We keep getting asked for a dephlegmator by people who run small spirit stills: the short water-cooled condenser at the top of the column that sends part of the vapour back down as reflux. Their boilers go up to 3 kW. It has to pass all of that vapour without choking on its own reflux, and condense at least half of it on 5 litres a minute of 20 °C tap water. Headroom is tight, so keep it to 220 mm between the clamping faces, and under 2.6 kg because it gets lifted on and off at arm's length.

It clamps into a 4 inch tri-clamp column at both ends (ISO 2852 size 101.6: 119 mm flange, 2.85 mm rim, 20 degree back bevel, gasket groove 1.6 mm deep on a 110 mm circle). Leave the first 15 mm behind each clamping face free of water connections so the clamps fit. The hoses come with G1/2 male adapters, thread 14 mm long, and both must leave on the same side because the still stands against a wall. Supply pressure can reach 6.9 bar (100 psi), and I want every unit proved at 1.5 times that. Water must never get into the spirit, and nothing may taint it or flake off. Owners clean the vapour side with a 13 mm bottle brush, straight through. Now and then someone will forget to turn the water on, and that mustn't ruin it.

We'd sell about 1,000 a year. I'd like it to leave the factory for around $90, so please watch the labour. How it's made and who makes it is up to you.

The designer's answer:

**What 3 kW of vapour asks for**

Alcohol vapour carries about 850 kJ/kg and weighs about 1.6 g/l near 78 °C. So 3 kW is 3.5 g/s, or 2.2 l/s. Condensate has to run down against that flow. I take 3 m/s as the speed at which the vapour starts to carry the film upward, an estimate still to be tested. The vapour way then needs at least 730 mm².

Condensing half is 1.5 kW. Five litres a minute warms by 1,500 / (0.083 × 4,186) = 4 K, so the mean difference between vapour and water is about 56 K.

The other load cases are water at 6.9 bar, proof at 10.4 bar, and a dry start with the tubes at vapour heat and the shell cold.

**Layout: a vapour way that can be brushed**

1. **Vapour goes inside straight tubes, with water round them.** A coil in the column is the simpler choice. About 2 m of 10 mm tube in eight turns would give similar surface and fit the height. But a brush can't reach between the turns or behind them, so the coil loses.

2. **Six tubes, 19 mm outside with a 1.5 mm wall.** The 16 mm bores total 1,206 mm², so the vapour moves at 1.8 m/s. Nine 16 mm tubes, with bores just at the brush size, would give a quarter more surface but need 18 tube-end welds, not 12. The cost aim decides against them. Three 28 mm tubes would need only six welds but lose a quarter of the surface.

3. **200 mm over the faces.** The tubes have 695 cm² in the jacket, or 614 cm² if air stays above the upper port. At 614 cm² the duty needs 1,500 / (0.0614 × 56) = 436 W/m²K. That is plausible for slow water, but without much margin.

4. **One tube on the axis and five on a 61 mm circle.** The tubes are at least 11.5 mm from each other and 8.8 mm from the shell, so water reaches every side.

**Keeping water out of the spirit**

5. **Everything is welded.** A removable bundle would allow mechanical descaling, but it puts seals between water and spirit. Sixteen continuous welds do the sealing: twelve at tube ends, two at the shell ends and two at the sockets.

6. **Stainless steel 304 throughout.** It needs no coating and welds to itself. Copper conducts far better, but the steel wall is only 0.0015 / 16 = 0.00009 m²K/W, about 4% of the resistance the duty allows.

7. **Clamp flange and tube sheet are one turned piece.** A bought ferrule with a separate sheet would add a full-circumference weld at each end. The price is chips: a 10 mm blank weighs about 0.9 kg and most of it is cut away.

**A sheet that holds pressure but gives to heat**

8. **The tube sheet is 3 mm thick, and the tubes are its stays.** Unstayed, a clamped disc of this size at 10.4 bar would see 0.75 × 1.04 × (48.8/3)² = 206 MPa, about yield. With the tubes welded in, the largest clear circle has a radius of 12.1 mm, and the same sum gives 13 MPa.

9. **It isn't thicker, for two reasons.** Tubes 60 K hotter than the shell want to grow 0.2 mm, and a thin sheet bends to let them. Plates left solid back to the shell joint would also add about 0.46 kg and break the mass limit.

10. **Holes are 19.15 mm with a 1 mm lead on the water side.** The lead guides the tubes in and leaves a 2 mm land for the weld to fuse through, so no crevice faces the water.

**Getting water in, across and out**

11. **The shell is stock 101.6 × 2 mm tube.** Hoop stress in the plain wall at 10.4 bar is 1.04 × 48.8 / 2 = 25 MPa. It is higher at the ports, where the spot face leaves only 0.5 mm of wall fore and aft, so the socket welds must fuse right through there.

12. **Separate sockets carry the threads.** A 2 mm wall holds barely one pitch of G1/2. Each socket is tapped 21 mm deep. Less three pitches of tap lead, that leaves full thread down to 15.5 mm, enough for the 14 mm adapter.

13. **Ports are 130 mm apart in one line.** The foot of each socket starts 19.5 mm behind the clamping face, which clears the clamp. The jacket runs 22 mm past each port bore, which leaves a pocket there.

14. **One baffle stands midway, with its window away from the ports.** Without it, water could run straight from one port to the other. The window is 25% of the disc and leaves about 1,360 mm² beside the tubes, against 285 mm² in a port.

**Making it from stock**

At 1,000 a year, dies and moulds hardly pay, so every piece is cut from stock.

- Shell: sawn, faced square for a butt weld, ports and seats milled, satin polished.
- Tube plates: laser-cut discs turned from both sides, gasket groove included; outer holes milled. Inside corners have radii: 2 mm in the recess and under the bevel, 0.4 mm at the cuff's root.
- Tubes: sawn from bright annealed tube 1 mm over length and deburred, so each end stands 0.5 mm proud for welding.
- Sockets: turned, drilled, tapped and parted off heavy tube in one chucking.
- Baffle: laser cut from 1.5 mm sheet and tumbled, with 0.4 mm of play on the tubes.
- Bought parts: none. Clamps, gaskets and hose adapters belong to the still.

**Order of assembly**

1. Degrease everything. Chips can't be reached later.
2. Weld both sockets into the open shell and clean the roots.
3. Lay one plate on 0.5 mm shims, stand the tubes through it and tack them.
4. Lower the baffle onto spacer blocks, tack it to the five outer tubes and remove the blocks.
5. Slide the shell on with its ports over the baffle's window, then turn it half round. The sockets reach in to 47.3 mm from the axis and the baffle reaches out to 48 mm, so a socket can pass the baffle only at its window.
6. Fit the second plate.
7. Purge with argon. TIG weld the shell seams with a thick cap clamped to the flange, then the tube ends, so that shrinkage at the seams leaves the tubes unloaded.
8. Test the jacket with air under water.
9. Grind the tube ends flush, round their mouths and polish.
10. Prove with water at 10.4 bar, flush with pickle, passivate, rinse and dry.

**Check against the brief**

- Vapour without choking: 1.8 m/s against an estimated 3 m/s; to be tested.
- Half the vapour condensed on 5 l/min: to be tested.
- Height: met, 200 mm.
- Mass: met empty, about 2.3 kg; missed if bled before fitting, as 1.1 litres of water make it about 3.4 kg.
- Clamp ends: met as drawn. Flatness after welding is to be tested, as the cap is off while the tube ends are welded and no skim cut follows.
- Clamp room: met, 19.5 mm.
- Hoses: met, same side, full thread down to 15.5 mm for a 14 mm adapter.
- Pressure: low stresses by calculation in the sheets and the plain shell wall; port edges not calculated yet, which is due before release; each unit to be tested at 10.4 bar.
- No water in the spirit: to be tested on every unit. A sectioned first article must show the welds fused through.
- No taint or flaking: met, bare passivated steel.
- Brush: met, 16 mm bores.
- Forgotten water: to be tested. I estimate 2.0 kN from each outer tube, or 2,000 / (π × 19 × 2) = 17 MPa in its weld, but a local peak near 200 MPa, above the 170 MPa or so at which 304 yields at 100 °C. How many dry starts the sheet then stands has to be worked out before the test.
- 1,000 a year: suits the processes chosen.
- $90: not costed; metal, machining and sixteen welds have yet to be priced. Stock sizes, six tubes and one-piece ends serve it.

**Weak spots**

- Upright, each pocket past a port can hold 130 ml: air at the top, water at the bottom. The unit is bled lying ports up and drained lying ports down. Being lifted on full stays open: either it condenses enough unbled, on 614 cm², or it needs a way to bleed in place, which isn't in the model yet.
- The jacket can't be opened, so scale has to be dissolved.
- Tubes and baffle have no stops of their own and rely on shims and blocks.

design.py (build123d, millimetres) builds the pieces and their assembly, and ends with product, the parts list, where each made piece names the folder of its shop programs. Its other words: bodies: what moves as one, the first standing still; joins: how the copies of a body hold; order: each copy with the way it comes from, and how far; part_of: the larger machine; yearly: how many are made in a year; spec: the ratings, loads, sizes and flows of such a product; turn: leaves its place by turning; tolerances: datums, sizes and fits that matter, by piece.

FILE: design.py
"""Dephlegmator: a six-tube, water-cooled reflux condenser for a 4 inch tri-clamp still column."""
from math import asin, atan2, cos, hypot, radians, sin, sqrt, tan

from build123d import *


LENGTH = 200  # over the gasket faces
EDGE = 0.3  # broken edges

# Clamp faces: 4 inch tri-clamp, ISO 2852 size 101.6
FLANGE_D = 119
RIM_T = 2.85
BEVEL = 20
GROOVE_PCD = 110
GROOVE_R = 2
GROOVE_DEPTH = 1.6

# Shell: 4 inch sanitary tube, ISO 2037
SHELL_D = 101.6
SHELL_WALL = 2
SEAM = 8  # gasket face to butt joint
PORT_PITCH = 130
PORT_D = 30
SEAT_D = 31.4  # spot face that stands the socket square
SEAT_DEPTH = 1.5

# Tube plates: clamp flange and tube sheet in one piece; the far face is like the near one
PLATE_T = 9
CUFF_D = 103.6  # the cuff centres the shell from outside, and melts into the bead of its weld
CUFF_R = 0.6
NECK_R = 2
CUFF_BORE = 102
CUFF_ROOT_R = 0.4
SHEET_T = 3  # stayed by the tubes, and thin enough to give when they grow hot
RECESS_R = 2
HOLE_D = 19.15
HOLE_LEAD = 1  # on the water side: finds the tubes, and leaves a land of 2 that the weld fuses right through

# Vapour tubes: one central, the others on a circle, the first of these facing the ports
TUBE_D = 19
TUBE_WALL = 1.5
TUBE_PCD = 61
RING_TUBES = 5
MOUTH_R = 1.2  # blended after welding: the tubes go in square-ended, with their full wall proud of the face

# Water sockets: G1/2 female, ISO 228-1; hose adapters seal in the thread, with tape
SOCKET_D = 24
SOCKET_REACH = 72  # shell axis to mouth
THREAD_D = 20.96
THREAD_PITCH = 25.4 / 14
TAP_DEPTH = 21  # less the tap's lead of 3 pitches, 15.5 of full thread for a 14 long male end
CORE_D = 19.05  # 3/4 inch tap drill
MOUTH_D = 21.6
FOOT_D = 31
FOOT_R = 7
FOOT_LAND = 1
PILOT_D = PORT_D - 0.2
PILOT_L = 2

# Baffle: turns the water across the tubes and back
BAFFLE_D = 96  # passes the smallest raw bore
BAFFLE_T = 1.5
BAFFLE_HOLE_D = TUBE_D + 0.4
BAFFLE_CUT = 19  # axis to the edge of the 25% window
BAFFLE_CORNER_R = 2

SHELL_L = LENGTH - 2 * SEAM
SHELL_BORE = SHELL_D - 2 * SHELL_WALL
SHELL_MEAN_R = (SHELL_D - SHELL_WALL) / 2
BEVEL_T = RIM_T + (FLANGE_D - CUFF_D) / 2 * tan(radians(BEVEL))
TUBE_BORE = TUBE_D - 2 * TUBE_WALL
TUBE_PLACES = [(0, 0)] + [(p.position.X, p.position.Y) for p in PolarLocations(TUBE_PCD / 2, RING_TUBES)]
SEAT_Z = SHELL_D / 2 - SEAT_DEPTH
PILOT_Z = SEAT_Z - PILOT_L
FOOT_Z = SEAT_Z + FOOT_LAND
FLARE_Z = FOOT_Z + sqrt(FOOT_R**2 - (FOOT_R - (FOOT_D - SOCKET_D) / 2) ** 2)


def corner(sketch, x, y):
    """The sketch's corner nearest to x, y."""
    return sketch.vertices().sort_by_distance((x, y))[0]


def make_shell():
    """Along z about its middle, ports toward +x."""
    with BuildPart() as shell:
        with BuildSketch():
            Circle(SHELL_D / 2)
            Circle(SHELL_BORE / 2, mode=Mode.SUBTRACT)
        extrude(amount=SHELL_L / 2, both=True)
        chamfer(shell.edges().filter_by(GeomType.CIRCLE).group_by(SortBy.RADIUS)[-1], EDGE)
        with Locations(Plane.YZ.offset(SHELL_D / 2)), GridLocations(0, PORT_PITCH, 1, 2):
            CounterBoreHole(PORT_D / 2, SEAT_D / 2, SEAT_DEPTH, depth=SHELL_D / 2)
    return shell.part


def make_tube_plate():
    """Gasket face on z = 0, water side below."""
    with BuildPart() as plate:
        with BuildSketch(Plane.XZ) as section:
            Polygon((0, 0), (0, -SHEET_T), (SHELL_BORE / 2, -SHEET_T), (SHELL_BORE / 2, -SEAM), (CUFF_BORE / 2, -SEAM), (CUFF_BORE / 2, -PLATE_T),
                    (CUFF_D / 2, -PLATE_T), (CUFF_D / 2, -BEVEL_T), (FLANGE_D / 2, -RIM_T), (FLANGE_D / 2, 0), align=None)
            fillet(corner(section, SHELL_BORE / 2, -SHEET_T), RECESS_R)
            fillet(corner(section, CUFF_BORE / 2, -SEAM), CUFF_ROOT_R)
            fillet(corner(section, CUFF_D / 2, -PLATE_T), CUFF_R)
            fillet(corner(section, CUFF_D / 2, -BEVEL_T), NECK_R)
            chamfer(section.vertices().group_by(Axis.X)[-1], EDGE)
            with Locations((GROOVE_PCD / 2, GROOVE_R - GROOVE_DEPTH)):
                Circle(GROOVE_R, mode=Mode.SUBTRACT)
        revolve(axis=Axis.Z)
        with Locations(*TUBE_PLACES):
            Hole(HOLE_D / 2)
        chamfer(plate.edges(Select.LAST).group_by(Axis.Z)[0], HOLE_LEAD)
    return plate.part


def make_vapour_tube():
    """Along z about its middle, as dressed flush with the gasket faces."""
    with BuildPart() as tube:
        with BuildSketch():
            Circle(TUBE_D / 2)
            Circle(TUBE_BORE / 2, mode=Mode.SUBTRACT)
        extrude(amount=LENGTH / 2, both=True)
        fillet(tube.edges().filter_by(GeomType.CIRCLE).group_by(SortBy.RADIUS)[0], MOUTH_R)
    return tube.part


def make_water_socket():
    """Along +z from the shell's axis."""
    with BuildPart() as socket:
        with BuildSketch(Plane.XZ) as section:
            with BuildLine():
                Polyline((SOCKET_D / 2, FLARE_Z), (SOCKET_D / 2, SOCKET_REACH), (0, SOCKET_REACH), (0, PILOT_Z), (PILOT_D / 2, PILOT_Z),
                         (PILOT_D / 2, SEAT_Z), (FOOT_D / 2, SEAT_Z), (FOOT_D / 2, FOOT_Z))
                RadiusArc((FOOT_D / 2, FOOT_Z), (SOCKET_D / 2, FLARE_Z), FOOT_R)
            make_face()
            chamfer(corner(section, SOCKET_D / 2, SOCKET_REACH), EDGE)
        revolve(axis=Axis.Z)
        with Locations((0, 0, SOCKET_REACH)):
            Hole(CORE_D / 2)
            CounterSinkHole(THREAD_D / 2, MOUTH_D / 2, TAP_DEPTH, counter_sink_angle=90)
    return socket.part


def make_baffle():
    """Flat on z = 0, window toward -x, away from the ports."""
    with BuildPart() as baffle:
        with BuildSketch() as blank:
            Circle(BAFFLE_D / 2)
            split(bisect_by=Plane.YZ.offset(-BAFFLE_CUT))
            fillet(blank.vertices().group_by(Axis.X)[0], BAFFLE_CORNER_R)
            with Locations(*TUBE_PLACES):
                Circle(BAFFLE_HOLE_D / 2, mode=Mode.SUBTRACT)
        extrude(amount=BAFFLE_T)
    return baffle.part


DROOP = asin(FLANGE_D / 2 / hypot(SOCKET_REACH, SOCKET_D / 2 - EDGE)) - atan2(SOCKET_D / 2 - EDGE, SOCKET_REACH)
PORT_WAY = (0, -cos(DROOP), -sin(DROOP))
BODY = Location(Plane((0, 0, FLANGE_D / 2), x_dir=PORT_WAY, z_dir=(1, 0, 0)))
PORTS = [BODY * Pos(0, 0, end * PORT_PITCH / 2) * Location(Plane.YZ) for end in (-1, 1)]

if __name__ == "__main__":
    plate, tube, socket = make_tube_plate(), make_vapour_tube(), make_water_socket()
    assembly = Compound(children=[
        BODY * make_shell(),  # Shell-1
        BODY * Rot(180, 0, 0) * Pos(0, 0, LENGTH / 2) * plate,  # Tube plate-1
        BODY * Pos(0, 0, LENGTH / 2) * plate,  # Tube plate-2
        *[BODY * Pos(x, y, 0) * tube for x, y in TUBE_PLACES],  # Vapour tube
        BODY * Pos(0, 0, -BAFFLE_T / 2) * make_baffle(),  # Baffle-1
        *[port * socket for port in PORTS],  # Water socket
    ])

MATERIAL = "stainless steel 304"
PLATES = ["Tube plate-1", "Tube plate-2"]
SOCKETS = ["Water socket-1", "Water socket-2"]
TUBES = [f"Vapour tube-{n + 1}" for n in range(len(TUBE_PLACES))]
WATER_IN, WATER_OUT = [(port * Pos(0, 0, SOCKET_REACH - 2)).position for port in PORTS]
VAPOUR_IN, VAPOUR_OUT = [(end * (LENGTH / 2 - 2), 0, FLANGE_D / 2) for end in (-1, 1)]
JACKET_BAR = 6.9

product = {
    "name": "Dephlegmator, 4 inch tri-clamp shell-and-tube condenser",
    "yearly": 1000,
    # Upright in use; the jacket reaches past both ports, so it is bled lying ports up and drained lying ports down
    "part_of": "still column",  # gaskets, clamps, hoses and the water valve belong to the still
    "pieces": {
        "Shell": {"folder": "shell", "material": MATERIAL, "finish": "brushed stainless steel"},  # satin polished
        "Tube plate": {"folder": "tube_plate", "material": MATERIAL, "finish": "polished stainless steel"},
        "Vapour tube": {"folder": "vapour_tube", "material": MATERIAL, "finish": "stainless steel"},
        "Baffle": {"folder": "baffle", "material": MATERIAL, "finish": "stainless steel"},
        "Water socket": {"folder": "water_socket", "material": MATERIAL, "finish": "polished stainless steel"},
    },
    "bodies": {"condenser": ["Shell-1"]},
    # TIG under argon purge: sixteen seal welds all round, each fused through so that no crevice faces the water, and tacks at the baffle
    "joins": [[copy, "Shell-1", "weld"] for copy in PLATES + SOCKETS]
    + [[tube, plate, "weld"] for tube in TUBES for plate in PLATES]
    + [["Baffle-1", tube, "weld"] for tube in TUBES[1:]],
    # The tubes stand on the bench through the shimmed first plate, the baffle on spacer blocks, and both are only tacked.
    # The jacket goes on with its ports over the baffle's window, and is then turned half round.
    # Shell seams are welded first, with a thick cap clamped to the flange, and tube ends last, so that shrinkage leaves the tubes unloaded.
    # After polishing, the jacket is tested at 1.5 times its pressure and flushed with pickle before it is passivated
    "order": [
        {"put": [PLATES[0]]},
        {"put": TUBES, "from": [1, 0, 0], "travel": 2 * PLATE_T},
        {"put": ["Baffle-1"], "from": [1, 0, 0], "travel": LENGTH / 2 + PLATE_T},
        {"group": "jacket", "steps": [{"put": ["Shell-1"]}, {"put": SOCKETS, "from": PORT_WAY, "travel": SOCKET_D}]},
        {"put": ["@jacket"], "from": [1, 0, 0], "travel": LENGTH, "turn": {"at": BODY.position, "axis": [1, 0, 0], "angle": 180}},
        {"put": [PLATES[1]], "from": [1, 0, 0], "travel": 2 * PLATE_T},
    ],
    "tolerances": {
        "Tube plate": {
            "general": "ISO 2768-mK",
            "datums": [[TUBE_PCD / 2, TUBE_D, 0], [CUFF_BORE / 2, 0, -(SEAM + PLATE_T) / 2]],
            "features": [
                {"at": [FLANGE_D / 2, 0, -RIM_T / 2], "size": "js11"},
                {"at": [TUBE_PCD / 2, TUBE_D, 0], "place": 0.05, "ra": 0.8},
                {"at": [CUFF_BORE / 2, 0, -(SEAM + PLATE_T) / 2], "size": "H11"},
                {"at": [SHELL_MEAN_R, 0, -SEAM], "place": 0.1},
                *[{"at": [x, y, -HOLE_LEAD], "d": HOLE_D, "size": "H10", "position": 0.2} for x, y in TUBE_PLACES],
            ],
        },
        "Shell": {
            "general": "ISO 2768-mK",
            "datums": [[SHELL_MEAN_R, 0, -SHELL_L / 2], [-SHELL_D / 2, 0, 0]],
            "features": [
                {"at": [SHELL_MEAN_R, 0, SHELL_L / 2], "place": 0.1},
                *[{"at": [SEAT_Z, 0, end * PORT_PITCH / 2], "d": d, "size": "H11"} for end in (-1, 1) for d in (PORT_D, SEAT_D)],
            ],
        },
        "Water socket": {
            "general": "ISO 2768-mK",
            "features": [
                {"at": [PILOT_D / 2, 0, SEAT_Z - PILOT_L / 2], "size": "h11"},
                {"at": [FOOT_D / 2, 0, SEAT_Z + FOOT_LAND / 2], "size": "h11"},
            ],
        },
    },
    "spec": {
        "size": [LENGTH, FLANGE_D, FLANGE_D],
        "grams": 2300,
        "celsius": [5, 100],
        "mates": [[socket, "G1/2"] for socket in SOCKETS],  # both tube plates also mate with 4 inch clamp ferrules
        "loads": [{"in": "Shell-1", "bar": JACKET_BAR}],
        "flows": [
            {"of": "water", "bar": JACKET_BAR, "in": WATER_IN, "out": WATER_OUT, "bore": 12},
            {"of": "ethanol vapour", "bar": 0.1, "in": VAPOUR_IN, "out": VAPOUR_OUT, "bore": 13},
        ],
    },
}
